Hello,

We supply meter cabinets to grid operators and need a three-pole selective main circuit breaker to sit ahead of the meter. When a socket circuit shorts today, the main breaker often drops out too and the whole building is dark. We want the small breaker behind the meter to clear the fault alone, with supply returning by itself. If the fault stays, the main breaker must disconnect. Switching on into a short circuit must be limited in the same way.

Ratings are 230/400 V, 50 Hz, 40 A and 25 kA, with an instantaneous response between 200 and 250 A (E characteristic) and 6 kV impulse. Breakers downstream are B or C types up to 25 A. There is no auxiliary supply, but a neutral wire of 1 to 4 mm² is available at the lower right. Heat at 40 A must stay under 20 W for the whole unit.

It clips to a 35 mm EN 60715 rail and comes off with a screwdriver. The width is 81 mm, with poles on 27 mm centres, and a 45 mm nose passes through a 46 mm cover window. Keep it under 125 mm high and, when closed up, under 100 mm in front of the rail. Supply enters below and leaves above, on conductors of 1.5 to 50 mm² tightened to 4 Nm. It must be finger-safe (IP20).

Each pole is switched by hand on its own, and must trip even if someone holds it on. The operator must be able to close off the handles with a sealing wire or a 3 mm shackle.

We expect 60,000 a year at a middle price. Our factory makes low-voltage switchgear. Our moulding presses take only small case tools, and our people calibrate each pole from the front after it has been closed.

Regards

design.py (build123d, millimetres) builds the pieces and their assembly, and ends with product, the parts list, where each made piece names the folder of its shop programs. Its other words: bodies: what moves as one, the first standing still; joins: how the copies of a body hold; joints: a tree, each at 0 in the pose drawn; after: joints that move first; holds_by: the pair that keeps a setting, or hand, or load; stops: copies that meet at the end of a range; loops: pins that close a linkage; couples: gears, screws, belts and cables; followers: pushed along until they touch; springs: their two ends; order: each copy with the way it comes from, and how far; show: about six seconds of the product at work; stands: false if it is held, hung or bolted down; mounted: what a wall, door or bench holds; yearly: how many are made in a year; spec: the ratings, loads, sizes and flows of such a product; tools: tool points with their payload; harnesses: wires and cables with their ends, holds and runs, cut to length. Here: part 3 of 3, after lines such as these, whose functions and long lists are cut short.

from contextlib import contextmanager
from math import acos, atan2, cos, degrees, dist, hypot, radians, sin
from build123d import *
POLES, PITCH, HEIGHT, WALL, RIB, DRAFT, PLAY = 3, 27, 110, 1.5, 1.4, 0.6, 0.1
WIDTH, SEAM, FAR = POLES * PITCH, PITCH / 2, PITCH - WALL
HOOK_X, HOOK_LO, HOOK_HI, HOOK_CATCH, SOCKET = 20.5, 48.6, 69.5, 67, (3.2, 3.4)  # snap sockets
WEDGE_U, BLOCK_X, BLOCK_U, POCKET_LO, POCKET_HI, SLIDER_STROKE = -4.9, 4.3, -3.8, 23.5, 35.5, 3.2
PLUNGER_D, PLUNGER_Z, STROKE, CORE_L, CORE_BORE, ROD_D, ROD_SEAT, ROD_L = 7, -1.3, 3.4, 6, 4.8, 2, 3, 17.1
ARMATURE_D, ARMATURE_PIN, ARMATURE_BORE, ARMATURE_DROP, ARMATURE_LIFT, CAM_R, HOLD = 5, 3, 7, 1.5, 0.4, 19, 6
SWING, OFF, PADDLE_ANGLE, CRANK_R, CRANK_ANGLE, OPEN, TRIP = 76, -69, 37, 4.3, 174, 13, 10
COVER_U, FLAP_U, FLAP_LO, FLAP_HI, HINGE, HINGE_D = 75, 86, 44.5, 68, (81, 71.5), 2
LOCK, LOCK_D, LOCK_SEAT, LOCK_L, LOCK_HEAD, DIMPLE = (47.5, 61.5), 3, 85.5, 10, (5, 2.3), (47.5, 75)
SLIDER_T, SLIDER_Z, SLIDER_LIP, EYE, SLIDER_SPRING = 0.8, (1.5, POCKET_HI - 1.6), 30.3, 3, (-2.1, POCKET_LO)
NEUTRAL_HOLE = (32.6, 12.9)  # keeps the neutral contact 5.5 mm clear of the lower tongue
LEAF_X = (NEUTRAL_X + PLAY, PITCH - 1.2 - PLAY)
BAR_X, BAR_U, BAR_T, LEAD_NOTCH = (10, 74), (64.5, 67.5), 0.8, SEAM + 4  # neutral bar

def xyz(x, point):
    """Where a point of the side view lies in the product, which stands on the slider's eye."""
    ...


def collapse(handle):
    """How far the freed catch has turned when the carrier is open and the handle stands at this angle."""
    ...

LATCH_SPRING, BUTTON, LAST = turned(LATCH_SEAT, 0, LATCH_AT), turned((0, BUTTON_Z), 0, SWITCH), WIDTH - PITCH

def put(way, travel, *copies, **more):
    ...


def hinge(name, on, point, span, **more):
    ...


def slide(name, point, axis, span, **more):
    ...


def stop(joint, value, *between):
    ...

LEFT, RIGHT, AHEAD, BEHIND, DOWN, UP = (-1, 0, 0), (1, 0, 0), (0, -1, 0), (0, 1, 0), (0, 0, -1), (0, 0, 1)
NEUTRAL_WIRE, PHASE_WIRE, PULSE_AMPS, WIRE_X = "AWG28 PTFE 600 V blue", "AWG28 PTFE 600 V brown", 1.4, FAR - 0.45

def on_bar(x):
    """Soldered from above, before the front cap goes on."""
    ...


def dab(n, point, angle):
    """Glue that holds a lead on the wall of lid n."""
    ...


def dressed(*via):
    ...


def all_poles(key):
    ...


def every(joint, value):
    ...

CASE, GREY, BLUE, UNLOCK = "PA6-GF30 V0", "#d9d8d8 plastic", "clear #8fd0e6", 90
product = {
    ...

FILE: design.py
    "joints": [*all_poles("joints"),
               slide("slider", xyz(WIDTH / 2, SLIDER_SPRING), DOWN, [0, SLIDER_STROKE]),
               hinge("flap", "case", xyz(HOOK_X, HINGE), [0, 180], after={"lock": UNLOCK}, holds_by="hand"),
               {"name": "lock", "type": "hinge", "on": "flap", "moves": "lock", "at": xyz(LOCK[0], (LOCK_SEAT, LOCK[1])), "axis": AHEAD,
                "range": [0, UNLOCK], "holds_by": ["Friction ring-1", "Lock bolt-1"]}],
    "stops": [*all_poles("stops"), *[stop("slider", end, "Slider-1", "Base-2") for end in (0, SLIDER_STROKE)],
              *[stop("flap", end, "Flap-1", "Cover base-1") for end in (0, 180)],
              *[stop("lock", end, "Lock bolt-1", "Cover base-1") for end in (0, UNLOCK)]],
    "loops": all_poles("loops"),
    "couples": all_poles("couples"),
    "followers": all_poles("followers"),
    "springs": [*all_poles("springs"), {"copy": "Slider spring-1", "from": ["case", xyz(WIDTH / 2, SLIDER_SPRING)],
                                        "to": ["slider", xyz(WIDTH / 2, (SLIDER_SPRING[0], POCKET_HI - SLIDER_T))]}],
    "harnesses": [*all_poles("harnesses"), {
        "name": "Neutral feed", "after": "Cut-off switch-3",  # soldered to its contact on the bench, then threaded through the lid
        "ends": {"clamp": {"on": "Neutral contact-1", "by": "lead", "at": xyz(LAST + LEAF_X[0], NEUTRAL_HOLE), "out": LEFT},
                 "bar": on_bar(LAST + LEAD_NOTCH - 1.1)},
        "holds": {"g1": dab(POLES, (41, 33), 90), "g2": dab(POLES, (47, 47), 90), "g3": dab(POLES, (45.5, 68), 90)},
        "runs": dressed("clamp", 34, xyz(LAST + 17, NEUTRAL_HOLE), xyz(LAST + 17, (41, 13.3)), xyz(LAST + 23, (41.7, 23)), xyz(LAST + 23.2, (41.7, 27)), "g1",
                        17, xyz(LAST + WIRE_X, (41, 38)), xyz(LAST + WIRE_X, (47, 42)), "g2", 21, "g3",
                        30, xyz(LAST + 24, (47, 75.3)), xyz(LAST + 23, (55, 75.3)), xyz(LAST + 16.4, (57, 75.3)), "bar"),
        "wires": [["N", "clamp.1", "bar.1", NEUTRAL_WIRE, PULSE_AMPS]]}],
    "order": [{"group": "neutral terminal", "steps": [{"put": ["Neutral block-1"]}, put(LEFT, 10, "Neutral contact-1"), put(LEFT, 10, "Neutral leaf-1")]},
              *all_poles("order"),
              {"put": ["@pole 1"]}, put(RIGHT, 10, "@pole 2"), put(RIGHT, 10, "@pole 3"),
              put(LEFT, 85, "Stack rivet-1", "Stack rivet-2", "Stack rivet-3"),
              put(BEHIND, 10, "Slider spring-1"), put(DOWN, 45, "Slider-1"),
              put(AHEAD, 20, "Neutral bar-1"), {"put": ["Front cap-1"], "path": [(0, -3.5, 0), (0, 0, 50)]},
              {"group": "flap", "steps": [{"put": ["Flap-1"]}, put(BEHIND, 10, "Friction ring-1")]},
              {"group": "cover", "steps": [{"put": ["Cover base-1"]}, put(AHEAD, 15, "@flap"), put(LEFT, 30, "Hinge pin-1"),
                                           put(RIGHT, 16, "Hinge pin-2"), put(AHEAD, 16, "Lock bolt-1")]},
              put(AHEAD, 20, "@cover")],
    "show": [
        {"move": {**every("handle", 0), **every("catch", 0), **every("plunger", STROKE)}, "seconds": 0.3},
        {"move": {**every("armature", -ARMATURE_DROP), **every("latch", -TRIP)}, "seconds": 0.3},
        *[{"move": {**every("handle", OFF * k / 3), **every("catch", collapse(OFF * k / 3))}, "seconds": 0.2} for k in range(4)],
        {"move": {**every("plunger", 0), **every("latch", 0), "lock": UNLOCK}, "seconds": 0.7}, {"move": {"flap": 120}, "seconds": 0.9},
        *[step for n in range(1, POLES + 1) for step in (
            {"move": {f"handle {n}": 0, f"catch {n}": 0}, "seconds": 0.5}, {"move": {f"armature {n}": 0}, "seconds": 0.15})],
        {"move": {"flap": 0}, "seconds": 1}, {"move": {"lock": 0}, "seconds": 0.6}],
    "stands": False,
    "mounted": ["Base-1", "Base-2", "Base-3"],
    "spec": {"volts": 400, "amps": 40, "hz": 50, "ka": 25, "bil_kv": 6, "watts_lost": 17, "ip": "IP20", "size": [WIDTH, None, None],
             "hot": {f"Resistor winding-{n + 1}": 160 for n in range(POLES)},  # with its shells, after a trip; inside them the wire flashes to 480
             "mates": [["Base-2", "DIN foot"]], "swap": {"pull": AHEAD, "grip": "Front cap-1", "release": "slider", "live": False, "tools": True}},
}
